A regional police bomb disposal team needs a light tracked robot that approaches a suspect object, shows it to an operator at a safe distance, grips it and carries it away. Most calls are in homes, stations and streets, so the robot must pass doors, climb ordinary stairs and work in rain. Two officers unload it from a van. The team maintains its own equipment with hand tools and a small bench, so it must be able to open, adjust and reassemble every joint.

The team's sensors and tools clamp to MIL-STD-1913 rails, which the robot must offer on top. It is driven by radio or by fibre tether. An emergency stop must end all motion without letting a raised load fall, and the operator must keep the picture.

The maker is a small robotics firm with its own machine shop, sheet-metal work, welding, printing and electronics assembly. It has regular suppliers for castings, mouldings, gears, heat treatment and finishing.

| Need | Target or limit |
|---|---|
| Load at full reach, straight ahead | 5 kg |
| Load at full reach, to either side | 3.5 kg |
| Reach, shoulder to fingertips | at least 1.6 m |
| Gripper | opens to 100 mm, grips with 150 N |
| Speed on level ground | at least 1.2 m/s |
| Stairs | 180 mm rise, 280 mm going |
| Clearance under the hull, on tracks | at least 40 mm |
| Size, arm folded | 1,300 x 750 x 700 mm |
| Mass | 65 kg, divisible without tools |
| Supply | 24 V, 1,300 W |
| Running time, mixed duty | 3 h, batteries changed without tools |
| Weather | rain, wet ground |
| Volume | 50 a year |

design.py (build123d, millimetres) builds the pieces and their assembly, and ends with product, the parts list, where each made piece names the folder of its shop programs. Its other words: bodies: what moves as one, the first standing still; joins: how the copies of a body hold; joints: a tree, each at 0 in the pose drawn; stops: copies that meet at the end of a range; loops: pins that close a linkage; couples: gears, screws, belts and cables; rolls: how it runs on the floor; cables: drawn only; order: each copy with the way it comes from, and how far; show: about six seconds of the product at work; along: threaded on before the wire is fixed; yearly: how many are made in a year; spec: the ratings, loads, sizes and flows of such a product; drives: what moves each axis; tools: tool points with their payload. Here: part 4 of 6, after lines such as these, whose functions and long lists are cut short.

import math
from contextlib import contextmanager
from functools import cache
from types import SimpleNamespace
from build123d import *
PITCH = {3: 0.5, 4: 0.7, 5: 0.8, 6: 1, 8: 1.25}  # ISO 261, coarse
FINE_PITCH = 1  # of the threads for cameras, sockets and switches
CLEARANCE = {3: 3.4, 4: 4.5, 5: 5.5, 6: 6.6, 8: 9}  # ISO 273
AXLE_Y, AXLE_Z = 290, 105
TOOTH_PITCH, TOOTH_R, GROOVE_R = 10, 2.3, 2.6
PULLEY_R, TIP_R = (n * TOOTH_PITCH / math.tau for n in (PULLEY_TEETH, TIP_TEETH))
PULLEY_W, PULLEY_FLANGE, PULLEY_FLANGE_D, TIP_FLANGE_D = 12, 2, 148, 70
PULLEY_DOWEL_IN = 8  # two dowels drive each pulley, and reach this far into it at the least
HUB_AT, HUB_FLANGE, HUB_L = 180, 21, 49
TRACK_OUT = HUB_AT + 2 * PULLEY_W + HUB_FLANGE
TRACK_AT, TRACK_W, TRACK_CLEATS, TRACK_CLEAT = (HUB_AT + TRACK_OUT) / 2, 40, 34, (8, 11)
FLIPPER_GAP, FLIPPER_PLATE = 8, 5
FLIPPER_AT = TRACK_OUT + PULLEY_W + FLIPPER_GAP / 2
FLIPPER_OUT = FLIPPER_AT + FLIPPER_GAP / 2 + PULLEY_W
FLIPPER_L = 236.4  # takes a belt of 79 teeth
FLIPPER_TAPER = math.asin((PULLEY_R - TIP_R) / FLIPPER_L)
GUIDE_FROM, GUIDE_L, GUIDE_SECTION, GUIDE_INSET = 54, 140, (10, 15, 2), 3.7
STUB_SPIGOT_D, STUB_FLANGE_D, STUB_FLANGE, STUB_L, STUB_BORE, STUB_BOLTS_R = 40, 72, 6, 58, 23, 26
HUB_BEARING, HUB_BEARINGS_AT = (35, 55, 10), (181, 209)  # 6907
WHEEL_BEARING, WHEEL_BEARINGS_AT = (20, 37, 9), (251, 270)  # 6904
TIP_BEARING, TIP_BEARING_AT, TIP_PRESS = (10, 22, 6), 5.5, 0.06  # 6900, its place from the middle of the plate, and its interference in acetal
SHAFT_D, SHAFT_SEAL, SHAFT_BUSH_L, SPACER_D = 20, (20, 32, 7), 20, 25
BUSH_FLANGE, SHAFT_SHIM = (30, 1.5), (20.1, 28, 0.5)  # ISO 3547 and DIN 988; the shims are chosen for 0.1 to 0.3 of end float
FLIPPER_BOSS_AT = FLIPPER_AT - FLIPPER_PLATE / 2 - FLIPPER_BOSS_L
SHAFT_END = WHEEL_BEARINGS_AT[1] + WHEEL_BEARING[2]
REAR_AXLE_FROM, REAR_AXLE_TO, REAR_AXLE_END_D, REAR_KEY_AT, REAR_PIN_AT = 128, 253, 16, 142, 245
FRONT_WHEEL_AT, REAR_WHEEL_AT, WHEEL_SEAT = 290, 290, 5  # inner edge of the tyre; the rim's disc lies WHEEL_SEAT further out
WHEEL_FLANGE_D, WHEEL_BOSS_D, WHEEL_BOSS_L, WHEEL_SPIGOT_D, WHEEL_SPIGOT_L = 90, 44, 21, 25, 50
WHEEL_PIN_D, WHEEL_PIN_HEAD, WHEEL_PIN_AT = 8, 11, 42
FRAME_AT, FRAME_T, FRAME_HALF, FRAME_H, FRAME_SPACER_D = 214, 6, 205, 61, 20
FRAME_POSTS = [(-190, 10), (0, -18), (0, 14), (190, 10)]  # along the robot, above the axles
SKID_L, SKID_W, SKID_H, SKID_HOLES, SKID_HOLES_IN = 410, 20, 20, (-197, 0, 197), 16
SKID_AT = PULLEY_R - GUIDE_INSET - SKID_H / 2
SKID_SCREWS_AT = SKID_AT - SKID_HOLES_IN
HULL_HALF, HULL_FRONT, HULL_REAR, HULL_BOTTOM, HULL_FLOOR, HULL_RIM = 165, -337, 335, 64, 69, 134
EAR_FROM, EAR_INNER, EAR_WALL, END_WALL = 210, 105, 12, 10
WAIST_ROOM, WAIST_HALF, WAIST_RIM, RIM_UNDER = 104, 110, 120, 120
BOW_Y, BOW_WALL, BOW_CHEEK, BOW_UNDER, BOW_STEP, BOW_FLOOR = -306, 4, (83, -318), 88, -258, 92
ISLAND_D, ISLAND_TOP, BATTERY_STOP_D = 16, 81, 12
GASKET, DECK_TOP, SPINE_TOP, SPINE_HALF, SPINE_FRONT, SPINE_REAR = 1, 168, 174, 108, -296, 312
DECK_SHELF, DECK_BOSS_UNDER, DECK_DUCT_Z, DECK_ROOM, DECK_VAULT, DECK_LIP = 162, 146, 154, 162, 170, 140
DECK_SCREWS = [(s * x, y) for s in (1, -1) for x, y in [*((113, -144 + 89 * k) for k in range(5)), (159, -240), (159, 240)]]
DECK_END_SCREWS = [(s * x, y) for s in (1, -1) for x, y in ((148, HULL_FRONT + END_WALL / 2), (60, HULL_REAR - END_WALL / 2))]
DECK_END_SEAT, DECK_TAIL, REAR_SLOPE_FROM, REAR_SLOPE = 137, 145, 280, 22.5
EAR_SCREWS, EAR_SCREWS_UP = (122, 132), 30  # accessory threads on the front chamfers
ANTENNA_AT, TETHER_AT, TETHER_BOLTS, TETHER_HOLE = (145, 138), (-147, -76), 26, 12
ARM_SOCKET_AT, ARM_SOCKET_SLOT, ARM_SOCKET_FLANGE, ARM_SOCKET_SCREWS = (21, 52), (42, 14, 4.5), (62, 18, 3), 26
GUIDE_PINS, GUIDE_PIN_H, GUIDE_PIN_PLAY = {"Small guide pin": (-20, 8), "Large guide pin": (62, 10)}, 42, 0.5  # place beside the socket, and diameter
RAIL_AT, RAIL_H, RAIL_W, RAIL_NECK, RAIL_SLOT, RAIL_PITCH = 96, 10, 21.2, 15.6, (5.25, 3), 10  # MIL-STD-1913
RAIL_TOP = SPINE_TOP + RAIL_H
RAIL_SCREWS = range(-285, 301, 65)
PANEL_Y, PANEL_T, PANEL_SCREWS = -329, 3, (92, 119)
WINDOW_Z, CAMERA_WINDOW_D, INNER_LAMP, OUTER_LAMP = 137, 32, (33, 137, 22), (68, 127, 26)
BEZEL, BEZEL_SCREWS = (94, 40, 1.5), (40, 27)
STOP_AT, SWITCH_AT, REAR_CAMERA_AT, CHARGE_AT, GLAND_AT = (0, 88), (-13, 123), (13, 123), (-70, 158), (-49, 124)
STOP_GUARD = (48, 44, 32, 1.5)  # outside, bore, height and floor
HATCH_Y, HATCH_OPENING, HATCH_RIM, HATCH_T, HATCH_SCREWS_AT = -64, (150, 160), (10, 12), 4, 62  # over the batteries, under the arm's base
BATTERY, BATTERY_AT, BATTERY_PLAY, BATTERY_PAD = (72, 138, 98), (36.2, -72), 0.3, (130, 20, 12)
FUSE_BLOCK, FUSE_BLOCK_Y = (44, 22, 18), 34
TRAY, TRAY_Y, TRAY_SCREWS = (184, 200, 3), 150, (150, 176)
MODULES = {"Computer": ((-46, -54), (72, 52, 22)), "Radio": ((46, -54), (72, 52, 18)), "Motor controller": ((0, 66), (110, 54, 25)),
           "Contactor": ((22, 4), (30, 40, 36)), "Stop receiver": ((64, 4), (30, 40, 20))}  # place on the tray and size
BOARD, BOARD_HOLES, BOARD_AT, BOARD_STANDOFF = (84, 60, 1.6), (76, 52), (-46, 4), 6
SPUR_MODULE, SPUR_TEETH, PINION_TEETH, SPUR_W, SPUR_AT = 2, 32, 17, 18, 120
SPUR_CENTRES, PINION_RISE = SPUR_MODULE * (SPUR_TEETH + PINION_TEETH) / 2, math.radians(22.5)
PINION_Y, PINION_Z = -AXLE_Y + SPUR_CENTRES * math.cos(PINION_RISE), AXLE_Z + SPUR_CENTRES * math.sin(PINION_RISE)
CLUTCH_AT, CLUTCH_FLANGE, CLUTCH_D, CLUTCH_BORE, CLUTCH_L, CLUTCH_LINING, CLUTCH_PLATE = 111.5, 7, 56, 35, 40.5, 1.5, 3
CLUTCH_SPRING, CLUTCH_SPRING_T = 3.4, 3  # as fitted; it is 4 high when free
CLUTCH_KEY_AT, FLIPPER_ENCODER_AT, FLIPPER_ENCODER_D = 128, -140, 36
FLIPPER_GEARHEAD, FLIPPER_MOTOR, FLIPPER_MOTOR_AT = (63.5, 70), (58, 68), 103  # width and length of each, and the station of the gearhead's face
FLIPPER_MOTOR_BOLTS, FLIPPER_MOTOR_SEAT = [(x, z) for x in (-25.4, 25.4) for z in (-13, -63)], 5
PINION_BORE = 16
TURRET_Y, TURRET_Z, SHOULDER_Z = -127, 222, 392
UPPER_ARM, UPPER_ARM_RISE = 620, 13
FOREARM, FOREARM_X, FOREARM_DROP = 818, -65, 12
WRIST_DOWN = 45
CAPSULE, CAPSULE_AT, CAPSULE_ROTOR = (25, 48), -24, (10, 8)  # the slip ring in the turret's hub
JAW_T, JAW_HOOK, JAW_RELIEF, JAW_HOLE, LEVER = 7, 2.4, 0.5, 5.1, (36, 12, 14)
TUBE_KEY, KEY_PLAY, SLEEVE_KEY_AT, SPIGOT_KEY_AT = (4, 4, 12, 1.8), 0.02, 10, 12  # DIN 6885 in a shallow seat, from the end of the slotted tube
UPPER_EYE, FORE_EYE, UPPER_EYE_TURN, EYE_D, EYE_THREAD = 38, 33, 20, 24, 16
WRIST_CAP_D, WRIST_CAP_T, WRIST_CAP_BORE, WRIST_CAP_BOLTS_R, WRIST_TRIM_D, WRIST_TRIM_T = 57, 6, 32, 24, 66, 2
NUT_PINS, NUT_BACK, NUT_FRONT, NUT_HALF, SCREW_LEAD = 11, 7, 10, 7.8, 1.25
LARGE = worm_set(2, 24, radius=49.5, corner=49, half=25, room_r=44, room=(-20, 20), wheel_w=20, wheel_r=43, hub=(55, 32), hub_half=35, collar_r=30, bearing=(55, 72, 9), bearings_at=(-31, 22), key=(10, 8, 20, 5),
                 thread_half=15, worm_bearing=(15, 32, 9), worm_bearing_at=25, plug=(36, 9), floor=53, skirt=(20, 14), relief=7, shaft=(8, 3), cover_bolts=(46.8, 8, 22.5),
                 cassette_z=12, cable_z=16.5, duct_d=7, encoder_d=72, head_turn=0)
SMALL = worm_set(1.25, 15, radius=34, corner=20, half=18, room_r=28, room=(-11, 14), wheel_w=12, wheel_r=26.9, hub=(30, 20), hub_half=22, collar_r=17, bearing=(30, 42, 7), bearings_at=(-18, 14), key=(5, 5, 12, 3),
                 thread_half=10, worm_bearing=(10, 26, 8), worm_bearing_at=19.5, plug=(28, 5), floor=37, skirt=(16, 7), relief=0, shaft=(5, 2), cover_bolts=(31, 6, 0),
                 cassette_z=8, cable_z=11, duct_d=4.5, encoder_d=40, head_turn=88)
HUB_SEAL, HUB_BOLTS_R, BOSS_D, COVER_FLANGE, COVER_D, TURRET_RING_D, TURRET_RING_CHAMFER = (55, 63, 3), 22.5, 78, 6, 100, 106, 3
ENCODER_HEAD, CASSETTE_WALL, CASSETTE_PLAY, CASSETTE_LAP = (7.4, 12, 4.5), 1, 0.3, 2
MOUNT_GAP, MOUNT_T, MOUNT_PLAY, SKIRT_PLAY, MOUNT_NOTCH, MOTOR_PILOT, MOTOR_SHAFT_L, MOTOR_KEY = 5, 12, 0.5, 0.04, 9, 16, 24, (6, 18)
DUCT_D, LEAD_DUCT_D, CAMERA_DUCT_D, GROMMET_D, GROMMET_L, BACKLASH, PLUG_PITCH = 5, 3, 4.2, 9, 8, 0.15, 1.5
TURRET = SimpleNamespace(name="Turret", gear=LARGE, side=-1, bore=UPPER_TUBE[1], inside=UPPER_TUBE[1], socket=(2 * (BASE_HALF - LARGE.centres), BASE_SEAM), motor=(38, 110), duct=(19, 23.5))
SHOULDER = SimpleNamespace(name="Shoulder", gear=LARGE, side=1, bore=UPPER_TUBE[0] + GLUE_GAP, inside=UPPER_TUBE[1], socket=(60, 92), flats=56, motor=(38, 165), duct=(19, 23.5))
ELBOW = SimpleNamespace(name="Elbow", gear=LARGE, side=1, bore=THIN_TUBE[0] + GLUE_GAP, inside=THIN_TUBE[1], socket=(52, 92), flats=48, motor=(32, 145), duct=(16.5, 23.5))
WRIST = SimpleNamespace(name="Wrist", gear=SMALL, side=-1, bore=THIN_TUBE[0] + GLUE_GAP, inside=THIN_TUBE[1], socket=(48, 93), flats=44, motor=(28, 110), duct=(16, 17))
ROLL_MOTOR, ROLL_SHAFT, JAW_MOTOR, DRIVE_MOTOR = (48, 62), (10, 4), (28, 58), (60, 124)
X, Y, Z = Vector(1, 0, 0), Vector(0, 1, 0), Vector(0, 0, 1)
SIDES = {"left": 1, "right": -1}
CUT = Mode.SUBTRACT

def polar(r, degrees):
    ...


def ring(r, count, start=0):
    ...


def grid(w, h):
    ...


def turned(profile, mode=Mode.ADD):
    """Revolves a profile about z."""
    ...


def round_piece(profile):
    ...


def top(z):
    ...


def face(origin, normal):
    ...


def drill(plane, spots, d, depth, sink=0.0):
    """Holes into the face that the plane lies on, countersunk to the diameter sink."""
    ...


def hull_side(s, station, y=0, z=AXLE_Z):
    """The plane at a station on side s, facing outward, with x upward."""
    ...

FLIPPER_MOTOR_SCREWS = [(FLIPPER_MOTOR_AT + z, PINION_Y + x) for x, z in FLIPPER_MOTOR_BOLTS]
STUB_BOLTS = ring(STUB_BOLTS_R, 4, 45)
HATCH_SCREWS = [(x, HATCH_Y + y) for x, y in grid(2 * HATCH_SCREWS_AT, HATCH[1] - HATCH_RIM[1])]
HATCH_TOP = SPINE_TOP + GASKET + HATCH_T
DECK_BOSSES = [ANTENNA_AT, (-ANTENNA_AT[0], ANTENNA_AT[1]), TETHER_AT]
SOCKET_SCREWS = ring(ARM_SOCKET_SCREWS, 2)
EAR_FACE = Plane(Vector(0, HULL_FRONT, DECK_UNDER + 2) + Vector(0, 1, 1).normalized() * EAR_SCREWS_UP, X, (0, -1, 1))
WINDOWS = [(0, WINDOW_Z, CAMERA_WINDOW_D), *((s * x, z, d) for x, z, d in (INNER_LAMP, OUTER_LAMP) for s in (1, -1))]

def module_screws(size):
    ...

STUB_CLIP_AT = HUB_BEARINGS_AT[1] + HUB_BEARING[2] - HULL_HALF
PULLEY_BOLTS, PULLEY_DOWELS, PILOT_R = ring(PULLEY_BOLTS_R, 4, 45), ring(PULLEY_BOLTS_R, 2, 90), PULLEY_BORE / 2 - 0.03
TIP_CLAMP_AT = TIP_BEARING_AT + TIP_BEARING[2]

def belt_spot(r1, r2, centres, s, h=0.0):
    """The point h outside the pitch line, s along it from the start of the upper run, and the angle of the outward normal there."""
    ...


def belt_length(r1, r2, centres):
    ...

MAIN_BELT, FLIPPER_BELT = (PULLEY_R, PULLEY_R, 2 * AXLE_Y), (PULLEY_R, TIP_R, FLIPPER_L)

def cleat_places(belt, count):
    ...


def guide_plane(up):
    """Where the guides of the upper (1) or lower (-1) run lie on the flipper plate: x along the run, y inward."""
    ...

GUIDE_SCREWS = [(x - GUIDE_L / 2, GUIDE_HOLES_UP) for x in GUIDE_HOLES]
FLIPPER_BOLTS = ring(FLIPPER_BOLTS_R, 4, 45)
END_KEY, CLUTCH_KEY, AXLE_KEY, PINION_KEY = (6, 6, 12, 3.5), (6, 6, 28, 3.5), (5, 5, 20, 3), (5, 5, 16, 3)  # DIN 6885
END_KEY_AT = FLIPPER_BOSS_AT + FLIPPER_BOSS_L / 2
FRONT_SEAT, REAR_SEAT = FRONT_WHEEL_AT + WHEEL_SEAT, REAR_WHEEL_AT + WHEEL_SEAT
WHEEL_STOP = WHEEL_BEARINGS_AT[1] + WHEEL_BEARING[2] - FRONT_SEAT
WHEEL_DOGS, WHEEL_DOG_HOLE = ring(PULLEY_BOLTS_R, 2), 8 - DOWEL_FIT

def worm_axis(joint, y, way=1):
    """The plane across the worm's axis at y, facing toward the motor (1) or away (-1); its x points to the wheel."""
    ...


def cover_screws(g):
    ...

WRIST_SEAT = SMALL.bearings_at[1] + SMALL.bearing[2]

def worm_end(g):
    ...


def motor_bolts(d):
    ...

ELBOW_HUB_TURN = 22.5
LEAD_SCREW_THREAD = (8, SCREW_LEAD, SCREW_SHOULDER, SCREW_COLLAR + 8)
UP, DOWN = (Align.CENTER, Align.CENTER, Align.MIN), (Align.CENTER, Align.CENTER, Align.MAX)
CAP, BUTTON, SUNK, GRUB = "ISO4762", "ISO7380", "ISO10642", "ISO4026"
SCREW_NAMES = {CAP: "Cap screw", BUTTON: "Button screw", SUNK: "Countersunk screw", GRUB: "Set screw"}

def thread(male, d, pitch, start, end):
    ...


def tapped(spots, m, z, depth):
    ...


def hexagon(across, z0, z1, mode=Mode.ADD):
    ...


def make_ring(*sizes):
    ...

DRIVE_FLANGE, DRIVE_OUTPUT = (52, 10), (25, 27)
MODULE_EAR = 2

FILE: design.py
def make_stop_button():
    return round_piece([(0, -40), (9.5, -40), (9.5, -14), (11, -14), (11, 0), (14.75, 0), (14.75, 9), (9, 9), (9, 14), (15, 14), (15, 22), (13, 25), (8, 27), (0, 27)])


def make_main_switch():
    return round_piece([(0, -24), (7, -24), (7, -12), (8, -12), (8, 0), (9, 0), (9, 2), (6, 2), (6, 3.5), (0, 3.5)])


def make_charge_socket():
    return round_piece([(0, -14), (EYE_THREAD / 2, -14), (EYE_THREAD / 2, 0), (10, 0), (10, 3), (8.5, 3), (8.5, 12), (0, 12)])


def make_gland():
    with BuildPart() as gland:
        turned([(3.25, -8), (6, -8), (6, 5.5), (8.4, 5.5), (8.4, 17), (6, 22), (3.25, 22)])
        hexagon(15, 0, 3.5)
        drill(top(22), [(0, 0)], 6.5, 30)
    return gland.part


def make_small_camera():
    with BuildPart() as camera:
        turned([(0, -14), (EYE_THREAD / 2, -14), (EYE_THREAD / 2, 0), (9, 0), (9, 27), (6.5, 27), (6.5, 31), (5, 31), (5, 30.5), (0, 30.5)])
        hexagon(21, 0, 20)
    return camera.part


def make_window(d, depth):
    """A sealed round camera or lamp, with a glass in its rim."""
    return round_piece([(0, -depth), (d / 2, -depth), (d / 2, 0), (d / 2 - 1.5, 0), (d / 2 - 1.5, -0.6), (0, -0.6)])


def make_antenna():
    return round_piece([(0, -10), (6, -10), (6, 0), (9, 0), (9, 30), (7.25, 34), (7.25, 152), (4, 178), (3.5, 219), (4.5, 221), (4.5, 235), (2.5, 239), (0, 239)])


def make_tether_socket():
    with BuildPart() as socket:
        turned([(0, -8), (5.8, -8), (5.8, 0), (14, 0), (14, 25), (11, 25), (11, 22), (10, 22), (10, 25), (0, 25)])
        with BuildSketch():
            RectangleRounded(34, 34, 4)
        extrude(amount=3)
        drill(top(3), grid(TETHER_BOLTS, TETHER_BOLTS), CLEARANCE[3], 3)
    return socket.part


def blind_mate_half(behind, shroud, high):
    with BuildPart() as half:
        for size, amount in (((*ARM_SOCKET_FLANGE[:2], 4), ARM_SOCKET_FLANGE[2]), ((ARM_SOCKET_SLOT[0] - 0.6, ARM_SOCKET_SLOT[1] - 0.6, ARM_SOCKET_SLOT[2]), -behind), (shroud, high)):
            with BuildSketch():
                RectangleRounded(*size)
            extrude(amount=amount)
        drill(top(ARM_SOCKET_FLANGE[2]), SOCKET_SCREWS, CLEARANCE[3], ARM_SOCKET_FLANGE[2])
    return half.part


SOCKET_BEHIND, PLUG_BEHIND = 14, 12


def make_deck_socket():
    with BuildPart() as socket:
        add(blind_mate_half(SOCKET_BEHIND, (38, 11, 3), 15))
        chamfer(socket.faces().sort_by(Axis.Z)[-1].edges(), 1.2)
    return socket.part


def make_arm_plug():
    with BuildPart() as plug:
        add(blind_mate_half(PLUG_BEHIND, (42, 15, 5), 12))
        with BuildSketch(top(12)):
            RectangleRounded(38.4, 11.4, 3.2)
        extrude(amount=-7.2, mode=CUT)
    return plug.part


def make_capsule():
    (d, length), r = CAPSULE, CAPSULE_ROTOR[0] / 2 + 0.05
    return round_piece([(0, 0), (d / 2, 0), (d / 2, length), (r, length), (r, length - 10.1), (0, length - 10.1)])


def make_capsule_rotor():
    return make_ring(0, CAPSULE_ROTOR[0], CAPSULE_ROTOR[1] + 10, CAPSULE[1] - 10)


def make_zoom_camera():
    """The lens stands in the hood"""
    with BuildPart() as camera:
        Box(32, 32, 42, align=DOWN)
        fillet(camera.edges().filter_by(Axis.Z), 3)
        turned([(0, 0), (14, 0), (14, 16), (12.5, 16), (12.5, 15.4), (0, 15.4)])
    return camera.part


def make_hood_lamp():
    return round_piece([(0, -5), (5, -5), (5, 0), (6, 0), (6, 1), (4.5, 3), (2, 4), (0, 4)])


def make_camera_plug():
    with BuildPart() as plug:
        turned([(0, -7), (6, -7), (6, 0), (7, 0), (7, 9), (10, 9), (10, 24), (8, 26), (0, 26)])
        hexagon(16, 0, 5)
    return plug.part


def make_vent_plug():
    return round_piece([(0, -4), (5, -4), (5, 1.5), (3.5, 1.5), (3.5, 1), (0, 1)])


# ---- The list of pieces
BAR, SHEET, PROFILE, STRONG, STEEL, TOUGH, ACETAL = "aluminium 6061-T6", "aluminium 5052-H32", "aluminium 6063-T6", "aluminium 7075-T6", "stainless steel 303", "alloy steel 42CrMo4", "acetal (POM)"
BLACK, GREY, DARK, PALE, WHITE, GREEN = "#141414 paint", "#787878 paint", "#46484a paint", "#b4b4b4 paint", "#e6e6e6 paint", "#5f7f55 paint"
BRIGHT, BARE = "aluminium", "steel"
MADE = {
    (BAR, BLACK): ["Hull tub", "Deck", "Track hub", "Frame spacer"],
    (SHEET, BLACK): ["Window panel", "Camera bezel", "Side frame", "Hatch"],
    (PROFILE, BLACK): ["Rail"],
    (STRONG, BLACK): ["Front wheel hub", "Rear wheel hub"],
    (ACETAL, "black plastic"): ["Track pulley", "Tip pulley", "Skid"],
    ("PA12", "black plastic"): ["Nose cover", "Turret duct", "Cable cassette", "Wrist cassette"],
    ("PA12", "#303030 plastic"): ["Rim"],
    ("PA12", "white plastic"): ["Cable cover"],
    ("rubber", "#e4e4e4 plastic"): ["Main track", "Flipper track"],
    ("rubber", "#747474 plastic"): ["Track grip", "Finger pad"],
    ("rubber", "black rubber"): ["Deck gasket", "Hatch gasket"],
    ("FR4", "green plastic"): ["Supply board"],
    (SHEET, BRIGHT): ["Tray", "Base floor", "Wrist trim ring"],
    (SHEET, "#686d73 paint"): ["Flipper plate"],
    (PROFILE, BRIGHT): ["Flipper guide"],
    (STRONG, BRIGHT): ["Stub", "Joint hub", "Wrist hub"],
    (BAR, BRIGHT): ["Large motor mount", "Elbow motor mount", "Small motor mount", "Tube sleeve", "Forearm spigot", "Foot", "Inner rail jaw", "Outer rail jaw", "Plate spacer", "Wheel spacer", "Roll spacer"],
    (BAR, WHITE): ["Turret housing", "Yoke", "Worm plug", "Mast drum"],
    (BAR, PALE): ["Base box"],
    (BAR, "#a9b0b5 paint"): ["Shoulder housing", "Shoulder cover"],
    (BAR, GREEN): ["Turret ring", "Turret plug"],
    (SHEET, GREEN): ["Side cover"],
    (SHEET, GREY): ["Mast bracket", "Palm plate", "Outer link", "Push link"],
    (BAR, GREY): ["Upper tube", "Elbow tube", "Forearm tube", "Tube ferrule", "Wrist tube", "Elbow housing", "Elbow cover", "Elbow plug", "Elbow ring", "Elbow saddle", "Mast knob", "Wrist housing", "Wrist cover", "Wrist cap", "Wrist plug", "Wrist ring",
                  "Wrist block", "Camera cradle", "Camera band", "Palm block", "Tongue block", "Inner link", "Link sleeve", "Link spacer", "Finger"],
    (STRONG, GREY): ["Roll tube"],
    (BAR, DARK): ["Upper camera clamp", "Forearm camera clamp"],
    (BAR, "chrome"): ["Forearm collar", "Roll collar", "Camera shell", "Camera hood"],
    ("hardened shaft steel", "ground steel"): ["Flipper shaft"],
    (TOUGH, BARE): ["Rear axle", "Worm", "Wrist worm"],
    ("case-hardened steel 18CrNiMo7-6", BARE): ["Flipper gear", "Flipper pinion"],
    ("steel C45", BARE): ["Flipper boss", "Clutch hub", "Clutch plate"],
    (STEEL, "stainless steel"): ["Lead screw", "Pivot pin", "Link pin", "Tip axle", "Tip spacer"],
    ("phosphor bronze", "bronze"): ["Jaw nut"],
}
SAME_SHAPE = {"Shoulder cover": "gearbox_cover", "Elbow cover": "gearbox_cover", "Turret plug": "worm_plug", "Elbow plug": "worm_plug"}
PIECES = {name: {"folder": SAME_SHAPE.get(name, name.lower().replace(" ", "_")), "material": material, "finish": finish} for (material, finish), names in MADE.items() for name in names}
for name, g in (("Worm plug", LARGE), ("Turret plug", LARGE), ("Elbow plug", LARGE), ("Wrist plug", SMALL)):
    PIECES[name]["threads"] = [thread(True, g.plug[0], PLUG_PITCH, (0, 0, 0), (0, 0, -g.plug[1]))]
for joint in (TURRET, SHOULDER, ELBOW, WRIST):
    x, y = joint.side * joint.gear.centres, -joint.gear.radius
    PIECES[f"{joint.name} housing"]["threads"] = [thread(False, joint.gear.plug[0], PLUG_PITCH, (x, y, 0), (x, y + joint.gear.plug[1] + 2, 0))]
PIECES["Lead screw"]["threads"] = [thread(True, 8, SCREW_LEAD, (0, 0, LEAD_SCREW_THREAD[2]), (0, 0, LEAD_SCREW_THREAD[3]))]
PIECES["Jaw nut"]["threads"] = [thread(False, 8, SCREW_LEAD, (0, NUT_FRONT, 0), (0, -NUT_BACK, 0))]


def bought(name, what, grams=None, material=None, finish=None, threads=None):
    PIECES[name] = {key: value for key, value in {"bought": what, "grams": grams, "material": material, "finish": finish, "threads": threads}.items() if value}


def unit(names, what, grams, threads=(None, None), material="steel", finish="steel"):
    for name, g, t in zip(names, grams, threads):
        bought(name, what, g, material, finish, t)


def stud(d, pitch, length):
    return [thread(True, d, pitch, (0, 0, 0), (0, 0, -length))]


BEARINGS = {"Hub bearing": (HUB_BEARING, "6907-2RS", 75), "Wheel bearing": (WHEEL_BEARING, "6904-2RS", 37), "Tip bearing": (TIP_BEARING, "6900-2RS", 10), "Joint bearing": (LARGE.bearing, "6811-2RS", 83),
            "Wrist bearing": (SMALL.bearing, "6806-2RS", 24)}
for name, (size, number, grams) in BEARINGS.items():
    unit((f"{name} outer ring", f"{name} inner ring"), f"deep groove ball bearing {number}, {size[0]} x {size[1]} x {size[2]}", (0.62 * grams, 0.38 * grams), material="bearing steel 100Cr6", finish="ground steel")
unit(("Angular bearing outer ring", "Angular bearing inner ring"), "angular contact ball bearing 7002 AC, 15 x 32 x 9", (19, 11), material="bearing steel 100Cr6", finish="ground steel")
unit(("Worm bearing outer ring", "Worm bearing inner ring"), "angular contact ball bearing 7000 AC, 10 x 26 x 8", (12, 7), material="bearing steel 100Cr6", finish="ground steel")
for name, g, grams in (("Worm wheel", LARGE, 435), ("Wrist wheel", SMALL, 130)):
    bought(name, f"throated worm wheel, module {g.module}, {g.teeth} teeth, for a right-hand one-start worm of {g.pitch_d}, CuAl10Fe5Ni5, bore {g.hub[0]} with keyway", grams, "aluminium bronze", "bronze")
unit(("Drive motor", "Drive output"), "brushless planetary gear motor 24 V 400 W, 30:1, hollow output, with Hall sensors and spring brake", (1750, 60), (tapped(STUB_BOLTS, 5, 0, DRIVE_FLANGE[1]), None), finish="black paint")
unit(("Flipper motor", "Flipper motor shaft"), "brushless planetary gear motor 63.5 mm square, 24 V 100 W, 400:1, 50 N m, with Hall sensors and spring brake", (2200, 90), (None, tapped([(0, 0)], 6, SPUR_W - 0.2, 13.8)))
GEAR_MOTORS = {"Turret": (TURRET.motor, LARGE.shaft, "80 W, planetary 27:1, 6 N m, spring brake", 600), "Shoulder": (SHOULDER.motor, LARGE.shaft, "150 W, planetary 66:1, 15 N m, spring brake", 900),
               "Elbow": (ELBOW.motor, LARGE.shaft, "120 W, planetary 66:1, 8 N m, spring brake", 560), "Wrist": (WRIST.motor, SMALL.shaft, "60 W, planetary 28:1, 3 N m, spring brake", 320),
               "Roll": (ROLL_MOTOR, ROLL_SHAFT, "20 W, flat rotor, two cycloidal stages 400:1, 15 N m, spring brake", 430), "Jaw": (JAW_MOTOR, SMALL.shaft, "20 W, planetary 50:1, 2 N m", 150)}
for name, (size, shaft, rating, grams) in GEAR_MOTORS.items():
    unit((f"{name} motor", f"{name} motor shaft"), f"brushless gear motor {size[0]} mm, 24 V {rating}, with encoder and CAN driver", (grams, round(0.19 * shaft[0] ** 2)), (tapped(motor_bolts(size[0]), 3, 0, 7), None))
unit(("Slip ring stator", "Slip ring rotor"), "through-bore slip ring 18 x 39 x 11, 4 ways of 5 A", (14, 8), material="PBT", finish="black plastic")
unit(("Turret slip ring", "Turret slip rotor"), "capsule slip ring 25 x 48, 2 ways of 30 A and 12 signal ways", (50, 8), material="PBT", finish="black plastic")
KEYS = {"Hub key": LARGE.key, "Wrist key": SMALL.key, "Flipper key": END_KEY, "Clutch key": CLUTCH_KEY, "Axle key": AXLE_KEY, "Pinion key": PINION_KEY, "Tube key": TUBE_KEY}
for name, (w, h, length, _) in KEYS.items():
    bought(name, f"square-ended parallel key DIN6885 B {w} x {h} x {length}, steel C45", round(0.0078 * w * h * length, 1), "steel C45", "steel")
bought("Stub circlip", "shaft circlip DIN 471 35 x 1.5, groove 33 x 1.6", 4, "spring steel", "blackened steel")
bought("Wrist circlip", "shaft circlip DIN 471 30 x 1.5, groove 28.6 x 1.6", 3.2, "spring steel", "blackened steel")
bought("Wheel circlip", "bore circlip DIN 472 37 x 1.5, groove 39 x 1.6", 3.7, "spring steel", "blackened steel")
bought("Shaft seal", "rotary shaft seal 20 x 32 x 7, type A, nbr", 7, "rubber", "black rubber")
bought("Hub seal", "rotary shaft seal 55 x 63 x 3, type G, nbr", 4, "rubber", "black rubber")
for name, what, grams in (("Shaft bush", "wrapped composite bush 20 x 23 x 20", 15), ("Shaft flange bush", "flanged composite bush 20 x 23 x 21.5, flange 30 x 1.5", 17), ("Screw bush", "wrapped composite bush 10 x 12 x 15", 4),
                          ("Screw flange bush", "flanged composite bush 5 x 7 x 5, flange 10", 1)):
    bought(name, what, grams, "mild steel strip with sintered bronze and PTFE lining", "tin-plated steel")
bought("Clutch lining", "friction ring 56 x 35 x 1.5, for a torque limiter", 4, "phenolic laminate", "brown plastic")
bought("Clutch spring", "disc spring 56 x 35.4 x 3, free height 4, 8600 N as fitted at 3.4", 35, "spring steel", "blackened steel")
bought("Shaft shim", "shim ring DIN 988 20 x 28 x 0.5", 1.2, "spring steel", "steel")
bought("Clutch nut", "slotted lock nut M35x1.5, 48 x 6", 36, "steel", "steel", [thread(False, CLUTCH_BORE, 1.5, (0, 0, 0), (0, 0, 6))])
bought("End washer", "large washer ISO7093 M8, 24 x 2, zinc steel", 6, "steel", "zinc steel")
bought("Pinion washer", "large washer ISO7093 M6, 18 x 1.6, zinc steel", 3, "steel", "zinc steel")
for name, what, grams in (("Flipper encoder ring", "20 x 36 x 8", 18), ("Joint encoder ring", "55 x 72 x 12", 46), ("Wrist encoder ring", "30 x 40 x 5", 7)):
    bought(name, f"absolute magnetic encoder ring {what}", grams, "aluminium", "dark grey plastic")
bought("Encoder head", "read head for an absolute magnetic ring, gap 0.2 to 0.6, 5 V, SSI", 2, "PBT", "black plastic")
bought("Tyre", "knobby tyre 210 x 80 with foam insert, for a 142 rim", 520, "rubber", "#383838 plastic")
bought("Wheel pin", "ball lock pin 8 x 25, low button head with a grip collar, stainless", 22, "stainless steel 304", "stainless steel")
bought("Battery", "lithium-ion pack 24 V 300 Wh, 50 A, with handle, protection circuit and thermistor", 1600, "ABS", "blue plastic")
bought("Battery pad", "self-adhesive EPDM foam strip 130 x 20 x 12", 5, "foam", "black rubber")
bought("Hatch screw", "knurled thumb screw DIN 464 M4 x 10, stainless", 8, "stainless steel 304", "stainless steel", stud(4, PITCH[4], 10))
bought("Clamp lever", "over-centre cam lever M5, 36 long, 2 kN, with thrust washer", 14, "aluminium", BRIGHT, tapped([(0, 0)], 5, LEVER[2] - 3, LEVER[2] - 3))
for name, (_, d) in GUIDE_PINS.items():
    bought(name, f"tapered guide pin {d} x {GUIDE_PIN_H} with M6 stud, stainless", round(0.3 * d**2), "stainless steel 303", "stainless steel", stud(6, PITCH[6], 9))
bought("Stop guard", "guard collar 48 x 32 for a 22 mm emergency stop button", 30, "aluminium", "yellow paint")
for name, what, grams in (("Computer", "embedded computer 12 V 10 W, with inertial sensor, CAN, a switch output and five video inputs", 120), ("Radio", "data and video radio 12 V 6 W, two antenna ports", 90),
                          ("Motor controller", "three-channel brushless motor controller 24 V, 30 A a channel, with brake outputs and CAN", 220), ("Contactor", "two-pole contactor 24 V 80 A", 110),
                          ("Stop receiver", "fail-safe stop receiver 12 V 1 W, for a coded signal over any data link, two relay contacts that open within 0.5 s of its loss, with stop button for the operator's console", 70),
                          ("Fuse block", "fuse block with minus bar and fuses of 60, 25, 15 and 5 A", 45)):
    bought(name, what, grams, "aluminium", "dark grey paint")
bought("Standoff", "male-female hexagon standoff M3 x 6 + 6, 5.5 across flats, brass", 1.4, "brass", "brass", stud(3, 0.5, 6) + tapped([(0, 0)], 3, BOARD_STANDOFF, 4.5))
bought("Stop button", "emergency stop button M22 x 1.5, 30 mm head, twist release, 2 NC, IP67", 45, "PA6", "red plastic", stud(22, 1.5, 14))
bought("Main switch", "latching push button M16 x 1, 24 V 3 A, IP67", 16, "stainless steel 304", "stainless steel", stud(EYE_THREAD, FINE_PITCH, 12))
bought("Charge socket", "charging socket M16 x 1, keyed, 2 x 15 A, with cap, IP67", 18, "brass", "nickel", stud(EYE_THREAD, FINE_PITCH, 14))
bought("Gland", "GLAND M12")
bought("Small camera", "sealed bullet camera M16 x 1, 12 V 1 W", 30, "aluminium", WHITE, stud(EYE_THREAD, FINE_PITCH, 14))
bought("Nose camera", "sealed wide-angle camera 32 mm, 12 V 1.5 W", 28, "aluminium", "#b6c4bd plastic")
bought("Head lamp", "sealed LED lamp 22 mm, 12 V 2 W", 9, "aluminium", "#e8e8e8 plastic")
bought("Infrared lamp", "sealed infrared LED lamp 26 mm, 12 V 2 W", 12, "aluminium", "#b3abad plastic")
bought("Antenna", "whip antenna 2.4 GHz, 240 long, with M12 x 1 panel mount", 45, "TPU", "black plastic", stud(12, FINE_PITCH, 10))
bought("Tether socket", "square-flange socket for the fibre tether, with cap, IP67", 35, "aluminium", "#c4c4c4 paint")
bought("Deck socket", "blind-mate panel socket with sealing flange, keyed, 2 x 30 A and 12 signal pins", 25, "PBT", "black plastic")
bought("Arm plug", "blind-mate panel plug, floating 1 mm each way, keyed, 2 x 30 A and 12 signal pins", 25, "PBT", "black plastic")
bought("Zoom camera", "zoom camera block 12 V 3 W", 75, "aluminium", "#9a9a9a plastic")
bought("Hood lamp", "LED lamp 10 mm, green, 12 V 0.5 W", 2, "PC", "#2fa04a plastic")
bought("Camera socket", "sealed service socket M12 x 1 with cap", 22, "brass", "chrome", stud(12, FINE_PITCH, 7))
bought("Vent plug", "pressure vent 10 mm, IP67", 2, "stainless steel 304", "stainless steel")
SLEEVES = {"Grommet": (6.5, GROMMET_D, GROMMET_L), "Wrist liner": (3.5, DUCT_D, 5), "Upper liner": (3.5, DUCT_D, 12), "Forearm liner": (3.5, DUCT_D, 7), "Camera liner": (2, CAMERA_DUCT_D, 8),
           "Rotor sleeve": (CAPSULE_ROTOR[0] - 0.3, LARGE.hub[1], 6)}  # bore, hole, length
for name, (inside, hole, length) in SLEEVES.items():
    bought(name, f"rubber cable sleeve for a {hole} mm hole, {inside} bore, {length} long", round(0.001 * length * (hole**2 - inside**2), 1), "rubber", "black rubber")
bought("Blind grommet", f"rubber blanking plug for a {GROMMET_D} mm hole", 0.6, "rubber", "black rubber")
bought("Main cord", "endless aramid tension layer for a belt, 1600 x 38 x 0.4", 30, "aramid fabric", "#c8b45a plastic")
bought("Flipper cord", "endless aramid tension layer for a belt, 790 x 25 x 0.4", 10, "aramid fabric", "#c8b45a plastic")
bought("Thrust washer", "ISO7089 M5")
bought("Wheel dog", "ISO2338 8x14")
bought("Axle pin", "ISO2338 6x40")
bought("Nut pin", "ISO2338 6x24")
DOWELS = {"Dowel": 14, "Cheek dowel": 24, "Pulley dowel": 50}
for name, length in DOWELS.items():
    bought(name, f"ISO2338 6x{length}")
bought("Lock nut M3", "ISO10511 M3")
bought("Tip washer", "ISO7089 M6")
bought("Pin clip", "DIN6799 5")

# ---- Places, bodies, joins and order of assembly
# All screws go in with threadlocker, which also seals them. Stubs with their screws' heads, frame spacers, gearbox covers and the seam of the arm's base are set in flange sealant. Neither is listed as a join
PLACES, BODIES, JOINS, ORDER, JOINTS, COUPLES, LOOPS, DRIVES = {}, {"hull": []}, [], [], [], [], [], []
open_steps = [ORDER]


def spot(place):
    return place.location if isinstance(place, Plane) else place


def xyz(v):
    return [round(c, 4) + 0.0 for c in v]


def along(place, axis=Z):
    """The way that an axis of the place points."""
    return Vector((Location((0, 0, 0), tuple(spot(place).orientation)) * Pos(axis)).position)


def point(place, *at):
    return Vector((spot(place) * Pos(*at)).position)


def new(name, body, place):
    PLACES.setdefault(name, []).append(spot(place))
    copy = f"{name}-{len(PLACES[name])}"
    BODIES.setdefault(body, []).append(copy)
    return copy


def step(copies, move=None, **how):
    """move leads from the place outward: a vector, or several in turn."""
    way = {} if move is None else {"path": [xyz(v) for v in move]} if isinstance(move, list) else {"from": xyz(move.normalized()), "travel": round(move.length, 1)}
    open_steps[-1].append({"put": copies, **way, **how})


def put(name, body, place, move=None, **joins):
    """Adds one copy. A number for move is along the place's own z; joins are press=copy, glue=copy and so on."""
    copy = new(name, body, place)
    step([copy], along(place) * move if isinstance(move, (int, float)) else move)
    JOINS.extend([copy, other, how] for how, others in joins.items() for other in ([others] if isinstance(others, str) else others))
    return copy


def put_all(name, body, place, spots, travel):
    copies = [new(name, body, spot(place) * Pos(x, y)) for x, y in spots]
    step(copies, along(place) * travel)
    return copies


def screws(kind, m, length, body, place, spots=((0, 0),), travel=None):
    name = f"{SCREW_NAMES[kind]} M{m}x{length}"
    bought(name, f"{kind} M{m}x{length}", finish="stainless steel")
    return put_all(name, body, place, spots, travel or length + 5)


def dowels(name, body, place, spots, travel, seat):
    """They stand on the place, and are pressed into the seat."""
    JOINS.extend([pin, seat, "press"] for pin in put_all(name, body, place, spots, travel))


@contextmanager
def group(name, move=None, **how):
    """What is put inside the block is built on the bench, and then comes in as one."""
    open_steps.append([])
    yield
    ORDER.append({"group": name, "steps": open_steps.pop()})
    step([f"@{name}"], move, **how)


def pair(names, bodies, place, move, turn=0):
    """The fixed and the moving part of a bought unit."""
    copies = [new(names[0], bodies[0], place), new(names[1], bodies[1], spot(place) * Rot(0, 0, turn))]
    step(copies, along(place) * move if isinstance(move, (int, float)) else move)
    return copies


def bearing(name, outer_body, inner_body, place, move, seat=None, shaft=None):
    outer, inner = pair((f"{name} outer ring", f"{name} inner ring"), (outer_body, inner_body), place, move)
    JOINS.extend([copy, other, "press"] for copy, other in ((outer, seat), (inner, shaft)) if other)
    return inner


def key(name, body, shaft, d, z, size=None):
    return put(name, body, spot(shaft) * Plane((d / 2 - (size or KEYS[name])[3], 0, z), Z, X).location, 15)


def hinge(name, on, moves, place, **more):
    JOINTS.append({"name": name, "type": "hinge", "on": on, "moves": moves, "at": xyz(spot(place).position), "axis": xyz(along(place)), **more})


def drive(joint, by, rated, peak, speed, brake=True):
    DRIVES.append({"joint": joint, "by": by, "rated": rated, "peak": peak, "speed": speed, "brake": brake})


def across(x, y, z=AXLE_Z):
    """A place on a shaft that runs along +x, with its key toward the rear."""
    return Plane((x, y, z), Y, X).location


FLIP = Rot(0, 180, 0)
END_WALL_IN = HULL_HALF - EAR_WALL
FLIPPER_HEAD_Y = -AXLE_Y + (FLIPPER_ENCODER_D + ENCODER_HEAD[0]) / 2 + 0.4  # set on a feeler gauge
put("Hull tub", "hull", Location())
put("Gland", "hull", Plane((GLAND_AT[0], BOW_Y + BOW_WALL, GLAND_AT[1]), X, Y), 15)
for s in (1, -1):
    put_all("Frame spacer", "hull", hull_side(s, WAIST_RIM), [(z, -s * y) for y, z in FRAME_POSTS], 60)
    screws(CAP, 6, 30, "hull", hull_side(-s, -WAIST_ROOM), [(z, s * y) for y, z in FRAME_POSTS])


def fit_flipper_drive():
    gear_at = across(SPUR_AT, -AXLE_Y) * Rot(0, 0, math.degrees(PINION_RISE) + 180 / SPUR_TEETH)
    hub_at, z = across(CLUTCH_AT, -AXLE_Y), CLUTCH_FLANGE
    with group("clutch", Z * 90):
        hub = put("Clutch hub", "flippers", hub_at)
        put("Clutch lining", "flippers", hub_at * Pos(0, 0, z), 50, glue=hub)
        gear = put("Flipper gear", "flippers", gear_at, 50)
        lining = put("Clutch lining", "flippers", hub_at * Pos(0, 0, z := z + CLUTCH_LINING + SPUR_W), 30)
        put("Clutch plate", "flippers", hub_at * Pos(0, 0, z := z + CLUTCH_LINING), 30, glue=lining)
        put("Clutch spring", "flippers", hub_at * Pos(0, 0, z := z + CLUTCH_PLATE), 30)
        put("Clutch nut", "flippers", hub_at * Pos(0, 0, z + CLUTCH_SPRING), 30)
    encoder = put("Flipper encoder ring", "flippers", across(FLIPPER_ENCODER_AT - 12, -AXLE_Y), Z * 70)
    put("Encoder head", "hull", Plane((-END_WALL_IN, FLIPPER_HEAD_Y, AXLE_Z), Y, X), Z * 50, glue="Hull tub-1")
    with group("flipper shaft", X * (2 * SHAFT_END - 60)):
        shaft = put("Flipper shaft", "flippers", across(0, -AXLE_Y))
        key("Clutch key", "flippers", across(0, -AXLE_Y), SHAFT_D, CLUTCH_KEY_AT)
    JOINS.append([encoder, shaft, "glue"])
    screws(GRUB, 4, 16, "flippers", hub_at * face((0, SHAFT_D / 2 + 16, CLUTCH_FLANGE / 2), Y).location, travel=40)
    pinion_at = across(SPUR_AT, PINION_Y, PINION_Z) * Rot(0, 0, math.degrees(PINION_RISE) + 180)
    box_at = across(FLIPPER_MOTOR_AT, PINION_Y, PINION_Z)
    with group("flipper motor", [Vector(0, *polar(8, math.degrees(PINION_RISE))), Z * 90]):
        motor = [new("Flipper motor", "hull", box_at), new("Flipper motor shaft", "flipper pinion", pinion_at)]
        step(motor)
        key("Pinion key", "flipper pinion", pinion_at, PINION_BORE, SPUR_W / 2)
        pinion = put("Flipper pinion", "flipper pinion", pinion_at, 30)
        put("Pinion washer", "flipper pinion", pinion_at * Pos(0, 0, SPUR_W), 10)
        screws(BUTTON, 6, 12, "flipper pinion", pinion_at * Pos(0, 0, SPUR_W + 1.6))
    screws(CAP, 5, 70, "hull", top(BOW_FLOOR + FLIPPER_GEARHEAD[0] - FLIPPER_MOTOR_SEAT), FLIPPER_MOTOR_SCREWS)
    hinge("flippers", "hull", "flippers", Plane((0, -AXLE_Y, AXLE_Z), Y, -X), range=[-180, 180])
    hinge("flipper pinion", "hull", "flipper pinion", pinion_at)
    COUPLES.append({"follows": "flipper pinion", "drive": "flippers", "ratio": SPUR_TEETH / PINION_TEETH, "between": [pinion, gear]})
    drive("flippers", motor, 80, 100, 30)


def fit_track_hub(side, end, y):
    """A stub on the hull's wall, with a hub and the inner half of its pulley."""
    s, body = SIDES[side], f"{side} {end} hub"
    at = lambda station: hull_side(s, station, y).location
    with group(f"{side} {end} stub", X * s * 135):
        stub = put("Stub", "hull", at(HULL_HALF))
        put("Shaft seal", "hull", at(HULL_HALF - 1) * FLIP, 20, press=stub)
        if end == "front":
            put("Shaft bush", "hull", at(HULL_HALF), 70, press=stub)
            put("Shaft flange bush", "hull", at(HULL_HALF + STUB_L), 30, press=stub)
    screws(CAP, 5, 16 if end == "front" else 25, "hull", at(HULL_HALF + STUB_FLANGE), STUB_BOLTS)
    with group(body, X * s * 110):
        hub = put("Track hub", body, at(HUB_AT))
        for station, way in zip(HUB_BEARINGS_AT, (-30, 30)):
            JOINS.append([bearing("Hub bearing", body, "hull", at(station), way, seat=hub), stub, "press"])
        dowels("Pulley dowel", body, at(HUB_AT + PULLEY_W - PULLEY_DOWEL_IN), PULLEY_DOWELS, 45, hub)
        pulley = put("Track pulley", body, at(HUB_AT), -30)
        screws(CAP, 4, 20, body, at(HUB_AT) * FLIP, PULLEY_BOLTS)
    put("Stub circlip", "hull", at(HULL_HALF + STUB_CLIP_AT), 70, snap=stub)
    hinge(f"{side} track" if end == "rear" else f"{side} idler", "hull", body, across(s * TRACK_AT, y))
    return pulley


def fit_side_frame(s):
    frame_at = Plane((s * (FRAME_AT + FRAME_T / 2) - FRAME_T / 2, 0, AXLE_Z), Y, X)
    outward = lambda station: Plane((s * station, 0, AXLE_Z), Y * s, X * s).location
    posts = [(s * y, z) for y, z in FRAME_POSTS]
    for turn, up in ((0, 1), (180, -1)):
        put("Skid", "hull", outward(FRAME_AT) * Rot(0, 0, turn) * Pos(0, SKID_AT), [Z * -up * 4.6, X * s * 40])
    put("Side frame", "hull", frame_at, X * s * 40)
    screws(BUTTON, 5, 20, "hull", outward(FRAME_AT + FRAME_T), [(x, up * SKID_SCREWS_AT) for x in SKID_HOLES for up in (1, -1)])
    screws(BUTTON, 6, 20, "hull", outward(FRAME_AT + FRAME_T), posts)


def belt_place(s, station, y):
    """x runs forward and y upward."""
    return Plane((s * station, y, AXLE_Z), -Y, -X).location


def fit_belt(name, body, place):
    cord = put(f"{name} cord", body, place)
    return put(f"{name} track", body, place, 50, overmould=cord)


def fit_wheel(name, body, s, station, y):
    at = hull_side(s, station, y).location
    with group(name, X * s * 70):
        rim = put("Rim", body, at)
        tyre = put("Tyre", body, at, 100, glue=rim)
    seat = at * Pos(0, 0, WHEEL_SEAT)
    put("Wheel pin", body, seat * Plane((WHEEL_SPIGOT_D / 2, 0, WHEEL_PIN_AT), Z, X).location, [Z * (WHEEL_SPIGOT_D + 7), X * s * 50], snap=next(copy for copy in BODIES[body] if "wheel hub" in copy))
    return tyre


def fit_wheel_hub(name, body, seat):
    hub = put(name, body, seat)
    dowels("Wheel dog", body, seat * Pos(0, 0, -8), WHEEL_DOGS, 20, hub)
    return hub


def tip_phase():
    """The angle of a belt tooth on the tip pulley."""
    pitch, run = belt_length(*FLIPPER_BELT) / round(belt_length(*FLIPPER_BELT) / TOOTH_PITCH), FLIPPER_L * math.cos(FLIPPER_TAPER)
    first = -PULLEY_R * FLIPPER_TAPER
    return belt_spot(*FLIPPER_BELT, first + pitch * math.ceil((run + TIP_R - first) / pitch))[1]


def fit_tip_half(body, middle):
    """Half a tip pulley on its own bearing, on the +z side of the plate's middle plane. The screw clamps bearing and spacer to the plate."""
    put("Tip spacer", "flippers", middle * Pos(0, 0, FLIPPER_PLATE / 2), 15)
    with group(body, along(middle) * 25):
        half = put("Tip pulley", body, middle * Pos(0, 0, FLIPPER_GAP / 2 + PULLEY_W) * Rot(180, 0, 0))
        bearing("Tip bearing", body, "flippers", middle * Pos(0, 0, TIP_BEARING_AT), 20, seat=half)
    put("Tip washer", "flippers", middle * Pos(0, 0, TIP_CLAMP_AT), 15)
    screws(BUTTON, 6, 12, "flippers", middle * Pos(0, 0, TIP_CLAMP_AT + 1.6))
    hinge(body, "flippers", body, across(*middle.position))
    return half

def fit_flipper(side):
    s, tip, outer_tip, wheel = SIDES[side], f"{side} tip", f"{side} outer tip", f"{side} front wheel"
    at = lambda station: hull_side(s, station, -AXLE_Y).location
    plate_at = Plane((s * FLIPPER_AT, -AXLE_Y, AXLE_Z), -Y, X * s).location
    tip_at = lambda way: Plane((s * FLIPPER_AT, -AXLE_Y - FLIPPER_L, AXLE_Z), (0, -math.cos(math.radians(tip_phase())), math.sin(math.radians(tip_phase()))), X * s * way).location
    put("Shaft shim", "flippers", at(HULL_HALF + STUB_L + BUSH_FLANGE[1]), 70)
    for turn in (0, 180):
        key("Flipper key", "flippers", across(0, -AXLE_Y) * Rot(0, 0, turn), SHAFT_D, s * END_KEY_AT)
    root = put("Track pulley", f"{side} front hub", at(TRACK_OUT), 70)
    screws(CAP, 4, 30, f"{side} front hub", at(TRACK_OUT + PULLEY_W - 4.5), PULLEY_BOLTS)
    with group(f"{side} flipper", X * s * 70):
        put("Flipper plate", "flippers", plate_at)
        put("Flipper boss", "flippers", Plane((s * FLIPPER_BOSS_AT, -AXLE_Y, AXLE_Z), Y, X * s), -20)
        screws(SUNK, 5, 16, "flippers", plate_at * Pos(0, 0, FLIPPER_PLATE / 2), FLIPPER_BOLTS)
        for up in (1, -1):
            run, wall = plate_at * guide_plane(up).location, FLIPPER_PLATE / 2 + GUIDE_SECTION[2]
            for turn in (Location(), FLIP):
                put("Flipper guide", "flippers", run * turn * Pos(0, 0, FLIPPER_PLATE / 2), 20)
            screws(BUTTON, 3, 14, "flippers", run * Pos(0, 0, wall), GUIDE_SCREWS)
            put_all("Lock nut M3", "flippers", run * FLIP * Pos(0, 0, wall), GUIDE_SCREWS, 15)
        put("Tip axle", "flippers", tip_at(1), 25)
        idler = fit_tip_half(tip, tip_at(-1))
    with group(f"{side} flipper track", X * s * 60):
        belt = fit_belt("Flipper", "flippers", belt_place(s, FLIPPER_AT, -AXLE_Y))
    outer_idler = fit_tip_half(outer_tip, tip_at(1))
    put("Plate spacer", "flippers", at(FLIPPER_AT + FLIPPER_PLATE / 2), 45)
    with group(wheel, X * s * 45):
        hub = fit_wheel_hub("Front wheel hub", wheel, at(FRONT_SEAT))
        put("End washer", "flippers", at(FRONT_SEAT + WHEEL_STOP), -45)
        bearing("Wheel bearing", wheel, "flippers", at(WHEEL_BEARINGS_AT[1]), -45, seat=hub)
        put("Wheel spacer", "flippers", at(WHEEL_BEARINGS_AT[0] + WHEEL_BEARING[2]), -35)
        bearing("Wheel bearing", wheel, "flippers", at(WHEEL_BEARINGS_AT[0]), -25, seat=hub)
        put("Wheel circlip", wheel, at(WHEEL_BEARINGS_AT[0] - 1.5), -15, snap=hub)
        dowels("Dowel", wheel, at(FLIPPER_OUT - PULLEY_DOWEL_IN), PULLEY_DOWELS, -15, hub)
        outer = put("Track pulley", wheel, at(FLIPPER_OUT) * FLIP, 25)
        screws(CAP, 4, 14, wheel, at(FLIPPER_OUT - PULLEY_W + 4.5) * FLIP, PULLEY_BOLTS)
    screws(CAP, 8, 20, "flippers", at(FRONT_SEAT + WHEEL_STOP + 2), travel=95)
    hinge(wheel, "flippers", wheel, across(s * FRONT_SEAT, -AXLE_Y))
    COUPLES.extend({"follows": body, "drive": f"{side} idler", "between": [half, root], "belt": belt} for body, half in ((tip, idler), (outer_tip, outer_idler)))
    COUPLES.append({"follows": wheel, "drive": outer_tip, "between": [outer, outer_idler], "belt": belt})


def fit_running_gear(side):
    s, rear = SIDES[side], f"{side} rear hub"
    at = lambda station: hull_side(s, station, AXLE_Y).location
    motor = pair(("Drive motor", "Drive output"), ("hull", rear), at(END_WALL_IN), [X * -s * 5, Z * 80], turn=90)
    driven, idler = fit_track_hub(side, "rear", AXLE_Y), fit_track_hub(side, "front", -AXLE_Y)
    track_at = belt_place(s, TRACK_AT, AXLE_Y)
    with group(f"{side} track", X * s * 110):
        belt = fit_belt("Main", "hull", track_at)
        for cleat in cleat_places(MAIN_BELT, TRACK_CLEATS):
            put("Track grip", "hull", track_at * cleat * Plane((0, 0, 0), Z, Y).location, 20, glue=belt)
    fit_side_frame(s)
    outer = [put("Track pulley", f"{side} {end} hub", hull_side(s, TRACK_OUT, y).location * FLIP, -70) for end, y in (("front", -AXLE_Y), ("rear", AXLE_Y))]
    with group(f"{side} axle", X * s * 115):
        hub = fit_wheel_hub("Rear wheel hub", rear, at(REAR_SEAT))
        axle_at = at(REAR_AXLE_FROM) * Rot(0, 0, 90)
        put("Rear axle", rear, axle_at, -40)
        key("Axle key", rear, axle_at, REAR_AXLE_END_D, REAR_KEY_AT - REAR_AXLE_FROM)
        put("Axle pin", rear, at(REAR_PIN_AT) * Plane((0, -20, 0), X, Y).location, 50, press=hub)
    screws(CAP, 4, 25, rear, at(TRACK_OUT + 5.5), PULLEY_BOLTS, 95)
    fit_flipper(side)
    COUPLES.extend({"follows": f"{side} idler", "drive": f"{side} track", "between": halves, "belt": belt} for halves in ([idler, driven], outer))
    drive(f"{side} track", motor, 22, 30, 780)


def fit_board(body, floor):
    holes = grid(*BOARD_HOLES)
    put_all("Standoff", body, floor, holes, 15)
    put("Supply board", body, floor * Pos(0, 0, BOARD_STANDOFF), 20)
    screws(BUTTON, 3, 5, body, floor * Pos(0, 0, BOARD_STANDOFF + BOARD[2]), holes)


TRAY_TOP = Pos(0, TRAY_Y, ISLAND_TOP + TRAY[2])
FUSES = Pos(0, FUSE_BLOCK_Y, ISLAND_TOP)
PANEL = Plane((0, PANEL_Y + PANEL_T, 0), X, -Y).location


def fit_electrics():
    for name, (x, z), out in (("Stop guard", STOP_AT, 0), ("Stop button", STOP_AT, STOP_GUARD[3]), ("Main switch", SWITCH_AT, 0), ("Small camera", REAR_CAMERA_AT, 0)):
        put(name, "hull", Plane((x, HULL_REAR + out, z), Z, Y), 80)
    put("Fuse block", "hull", FUSES, 70)
    screws(BUTTON, 3, 8, "hull", FUSES * Pos(0, 0, MODULE_EAR), module_screws(FUSE_BLOCK), 70)
    with group("tray", Z * 80):
        put("Tray", "hull", Pos(0, TRAY_Y, ISLAND_TOP))
        for name, (at, size) in MODULES.items():
            put(name, "hull", TRAY_TOP * Pos(*at), 50)
            screws(BUTTON, 3, 5, "hull", TRAY_TOP * Pos(*at, MODULE_EAR), module_screws(size), 50)
        fit_board("hull", TRAY_TOP * Pos(*BOARD_AT))
    screws(BUTTON, 4, 10, "hull", TRAY_TOP, grid(*TRAY_SCREWS), 70)


def fit_deck():
    put("Deck gasket", "hull", Pos(0, 0, HULL_RIM), 40)
    with group("deck", Z * 50):
        put("Deck", "hull", Location())
        put_all("Rail", "hull", top(SPINE_TOP), [(s * RAIL_AT, 0) for s in (1, -1)], 20)
        screws(CAP, 4, 12, "hull", top(RAIL_TOP - 4), [(s * RAIL_AT, y) for s in (1, -1) for y in RAIL_SCREWS])
        put_all("Antenna", "hull", top(DECK_TOP), DECK_BOSSES[:2], 20)
        put("Tether socket", "hull", Pos(*TETHER_AT, DECK_TOP), 20)
        screws(BUTTON, 3, 8, "hull", Pos(*TETHER_AT, DECK_TOP + 3), grid(TETHER_BOLTS, TETHER_BOLTS), 35)
        put("Deck socket", "hull", Pos(*ARM_SOCKET_AT, SPINE_TOP), 20)
        screws(BUTTON, 3, 8, "hull", Pos(*ARM_SOCKET_AT, SPINE_TOP + ARM_SOCKET_FLANGE[2]), SOCKET_SCREWS, 20)
        for name, (x, _) in GUIDE_PINS.items():  # they lead the arm's base down on one place only, before its plug or its feet touch
            put(name, "hull", Pos(x, ARM_SOCKET_AT[1], SPINE_TOP), 15)
        put("Charge socket", "hull", Plane((CHARGE_AT[0], SPINE_REAR, CHARGE_AT[1]), Z, Y), 30)
        for x, y in DECK_BOSSES:
            screws(GRUB, 8, 6, "hull", hull_side(math.copysign(1, x), HULL_HALF, y, DECK_DUCT_Z))
        screws(BUTTON, 4, 5, "hull", EAR_FACE, [(s * x, 0) for s in (1, -1) for x in EAR_SCREWS])
    screws(BUTTON, 4, 45, "hull", top(DECK_TOP), DECK_SCREWS)
    screws(CAP, 4, 12, "hull", top(DECK_END_SEAT), DECK_END_SCREWS, 50)
    put("Nose cover", "hull", Location(), -Y * 140)
    with group("window panel", -Y * 40):
        panel = put("Window panel", "hull", PANEL)
        for (x, z, _), name in zip(WINDOWS, ("Nose camera", "Head lamp", "Head lamp", "Infrared lamp", "Infrared lamp")):
            put(name, "hull", PANEL * Pos(x, z, PANEL_T + (0 if name == "Infrared lamp" else BEZEL[2])), 30, glue=panel)
        put("Camera bezel", "hull", PANEL * Pos(0, WINDOW_Z, PANEL_T), 15)
        screws(BUTTON, 3, 5, "hull", PANEL * Pos(0, WINDOW_Z, PANEL_T + BEZEL[2]), grid(*BEZEL_SCREWS))
    screws(BUTTON, 4, 20, "hull", PANEL * Pos(0, 0, PANEL_T), [(s * PANEL_SCREWS[0], PANEL_SCREWS[1]) for s in (1, -1)])


def fit_batteries():
    """They are changed without a tool: four levers free the arm, four thumb screws the hatch, and each pack lifts straight out."""
    put_all("Battery", "hull", top(HULL_FLOOR), [(s * BATTERY_AT[0], BATTERY_AT[1]) for s in (1, -1)], 125)
    put("Hatch gasket", "hull", Pos(0, 0, SPINE_TOP), 20)
    with group("hatch", Z * 25):
        hatch = put("Hatch", "hull", Pos(0, 0, HATCH_TOP - HATCH_T))
        for way in (1, -1):  # squeezed by a third
            put("Battery pad", "hull", Pos(0, BATTERY_AT[1] + way * 50, HATCH_TOP - HATCH_T) * FLIP, 15, glue=hatch)
    put_all("Hatch screw", "hull", top(HATCH_TOP), HATCH_SCREWS, 15)


# The frames of the four gearboxes and of the tool
RISE = Vector(0, *polar(1, UPPER_ARM_RISE))
TURRET.at = Pos(0, TURRET_Y, TURRET_Z)
SHOULDER.at = Plane((0, TURRET_Y, SHOULDER_Z), RISE.cross(X), X).location
ELBOW.at = Plane(point(SHOULDER.at, 0, UPPER_ARM, 0), RISE.cross(X), -X).location
SADDLE = Plane(ELBOW.at.position, -Y, -X).location
WRIST.at = Plane(point(SADDLE, FOREARM, -FOREARM_DROP - SMALL.centres, -FOREARM_X), -Z, X).location
REACH = Vector(0, *polar(-1, WRIST_DOWN))
WRIST_OUT = Plane(WRIST.at.position, REACH.cross(X), X).location
TOOL = Plane((0, WRIST.at.position.Y, WRIST.at.position.Z), X, REACH).location
PALM = TOOL * Plane((0, 0, 0), -X, Y).location
YOKE = TURRET.at * Pos(0, 0, LARGE.hub_half)
TURRET.hub, SHOULDER.hub = TURRET.at, Plane((0, TURRET_Y, SHOULDER_Z), Z, X).location
ELBOW.hub, WRIST.hub = SADDLE * Rot(0, 0, ELBOW_HUB_TURN), WRIST_OUT


def on_worm(joint, y, way=1):
    return joint.at * worm_axis(joint, y, way).location


def worm_place(joint):
    x = along(joint.hub, X)
    turned_by = math.degrees(math.atan2(x.dot(along(joint.at, Y)), x.dot(along(joint.at, X))))
    return on_worm(joint, 0) * Rot(0, 0, -joint.side * joint.gear.teeth * turned_by)


def head_place(joint):
    """The encoder's head lies on the room's floor with two corners against the wall, which sets its gap of 0.3 to 0.4."""
    g, (deep, wide, _) = joint.gear, ENCODER_HEAD
    r = math.sqrt((g.room_r - 2) ** 2 - (wide / 2 - 2) ** 2) + 2 - deep / 2
    return Rot(0, 0, 90 - joint.side * (90 - g.head_turn)) * Pos(r, 0, g.room[0])


def fit_gearbox(joint, case, output):
    """Builds a worm gearbox with its motor. case and output are the bodies of its housing and its hub."""
    g, name, rotor = joint.gear, joint.name, f"{joint.name.lower()} worm"
    at = lambda z: joint.at * Pos(0, 0, z)
    housing = put(f"{name} housing", case, joint.at)
    head_at = joint.at * head_place(joint)
    if g is LARGE:
        lower = bearing("Joint bearing", case, output, at(g.bearings_at[0]), 70, seat=housing)
        put("Encoder head", case, head_at, 60, glue=housing)
        with group(f"{name} hub", along(joint.at) * 75):
            hub = put("Joint hub", output, joint.hub)
            key("Hub key", output, joint.hub, g.hub[0], 0)
            put("Blind grommet" if joint is TURRET else "Grommet", output, joint.hub * face((-1 - g.hub[1] / 2, 0, g.cable_z), -X).location, 20, press=hub)
            wheel = put("Worm wheel", output, joint.hub, -55)
            put("Joint encoder ring", output, joint.hub, -35, glue=hub)
        with group(f"{name} cover", along(joint.at) * 25):
            cover = put("Turret ring" if joint is TURRET else f"{name} cover", case, joint.at)
            upper = bearing("Joint bearing", case, output, at(g.bearings_at[1]), -20, seat=cover)
            if joint is not TURRET:
                put("Cable cassette", case, joint.at, -15, glue=cover)
        if joint is TURRET:
            screws(CAP, 3, 8, case, at(g.half + COVER_FLANGE - 3), ring(*g.cover_bolts))
        else:
            screws(BUTTON, 3, 12, case, at(g.half + COVER_FLANGE), ring(*g.cover_bolts))
        # The press reaches both inner rings with a tube through the open seal seats. The seals follow, greased and over a fitting sleeve, until they are flush.
        put("Hub seal", case, at(1 - g.hub_half), -15, press=housing)
        put("Hub seal", case, at(g.hub_half - 1) * FLIP, -15, press=cover)
    else:
        lower = bearing("Wrist bearing", case, output, at(g.bearings_at[0]), 50, seat=housing)
        put("Encoder head", case, head_at, 60, glue=housing)
        with group(f"{name} hub", along(joint.at) * 50):
            cover = put("Wrist cover", case, joint.at)
            upper = bearing("Wrist bearing", case, output, at(g.bearings_at[1]), -15, seat=cover)
            hub = put("Wrist hub", output, joint.hub, 55)
            key("Wrist key", output, joint.hub, g.hub[0], 0)
            put("Wrist liner", output, joint.hub * face((0.3 - g.hub[1] / 2, 0, g.cable_z), -X).location, 12, press=hub)
            put("Wrist cassette", case, joint.at, -45, glue=cover)
            wheel = put("Wrist wheel", output, joint.hub, -45)
            put("Wrist encoder ring", output, joint.hub, -25, glue=hub)
        screws(BUTTON, 3, 8, case, at(WRIST_SEAT + 1.2), cover_screws(g))
        put("Wrist circlip", output, joint.hub * Pos(0, 0, g.bearings_at[0] - 1.5), -15, snap=hub)
        put("Wrist trim ring", case, at(-g.half) * FLIP, 15)
        put("Wrist cap", case, at(-g.half - WRIST_TRIM_T) * FLIP, 15)
        screws(CAP, 3, 10, case, at(-g.half - WRIST_TRIM_T - WRIST_CAP_T + 4) * FLIP, ring(WRIST_CAP_BOLTS_R, 8))
    JOINS.extend([inner, hub, "press"] for inner in (lower, upper))
    worm_at, out, seat = worm_place(joint), along(on_worm(joint, 0, -1)), g.worm_bearing_at + g.worm_bearing[2]
    kind = "Angular bearing" if g is LARGE else "Worm bearing"
    rear = bearing(kind, case, rotor, on_worm(joint, seat, -1), out * (g.radius + seat + 5), seat=housing)
    open_steps[-1].insert(1, open_steps[-1].pop())  # it goes in before the wheel
    worm = new("Worm" if g is LARGE else "Wrist worm", rotor, worm_at)
    step([worm], out * (g.radius + worm_end(g) + 5), lead=round(g.lead, 4), at=xyz(worm_at.position))
    front = bearing(kind, case, rotor, on_worm(joint, -seat), out * 35, shaft=worm)
    JOINS.append([rear, worm, "press"])
    put({"Turret": "Turret plug", "Shoulder": "Worm plug"}.get(name, f"{name} plug"), case, on_worm(joint, -g.radius, -1), 20, glue=housing)  # set for no end play, and held there by threadlocker
    mount_at = on_worm(joint, g.floor + MOUNT_GAP)
    with group(f"{name} motor", -out * (joint.socket[1] - g.floor + 25)):
        put({"Elbow": "Elbow", "Wrist": "Small"}.get(name, "Large") + " motor mount", case, mount_at)
        motor = [new(f"{name} motor", case, mount_at * Pos(0, 0, MOUNT_T) * Rot(180, 0, 0)), new(f"{name} motor shaft", rotor, worm_at * Pos(0, 0, g.floor + MOUNT_GAP + MOUNT_T) * Rot(180, 0, 0))]
        step(motor, -out * 35)
        screws(CAP, 3, 16, case, mount_at * FLIP, motor_bolts(joint.motor[0]))
    hinge(rotor, case, rotor, worm_at)
    COUPLES.append({"follows": rotor, "drive": name.lower(), "ratio": g.teeth * joint.side * (1 if joint is SHOULDER else -1), "between": [worm, wheel]})
    joint.housing, joint.output, joint.by = housing, hub, motor
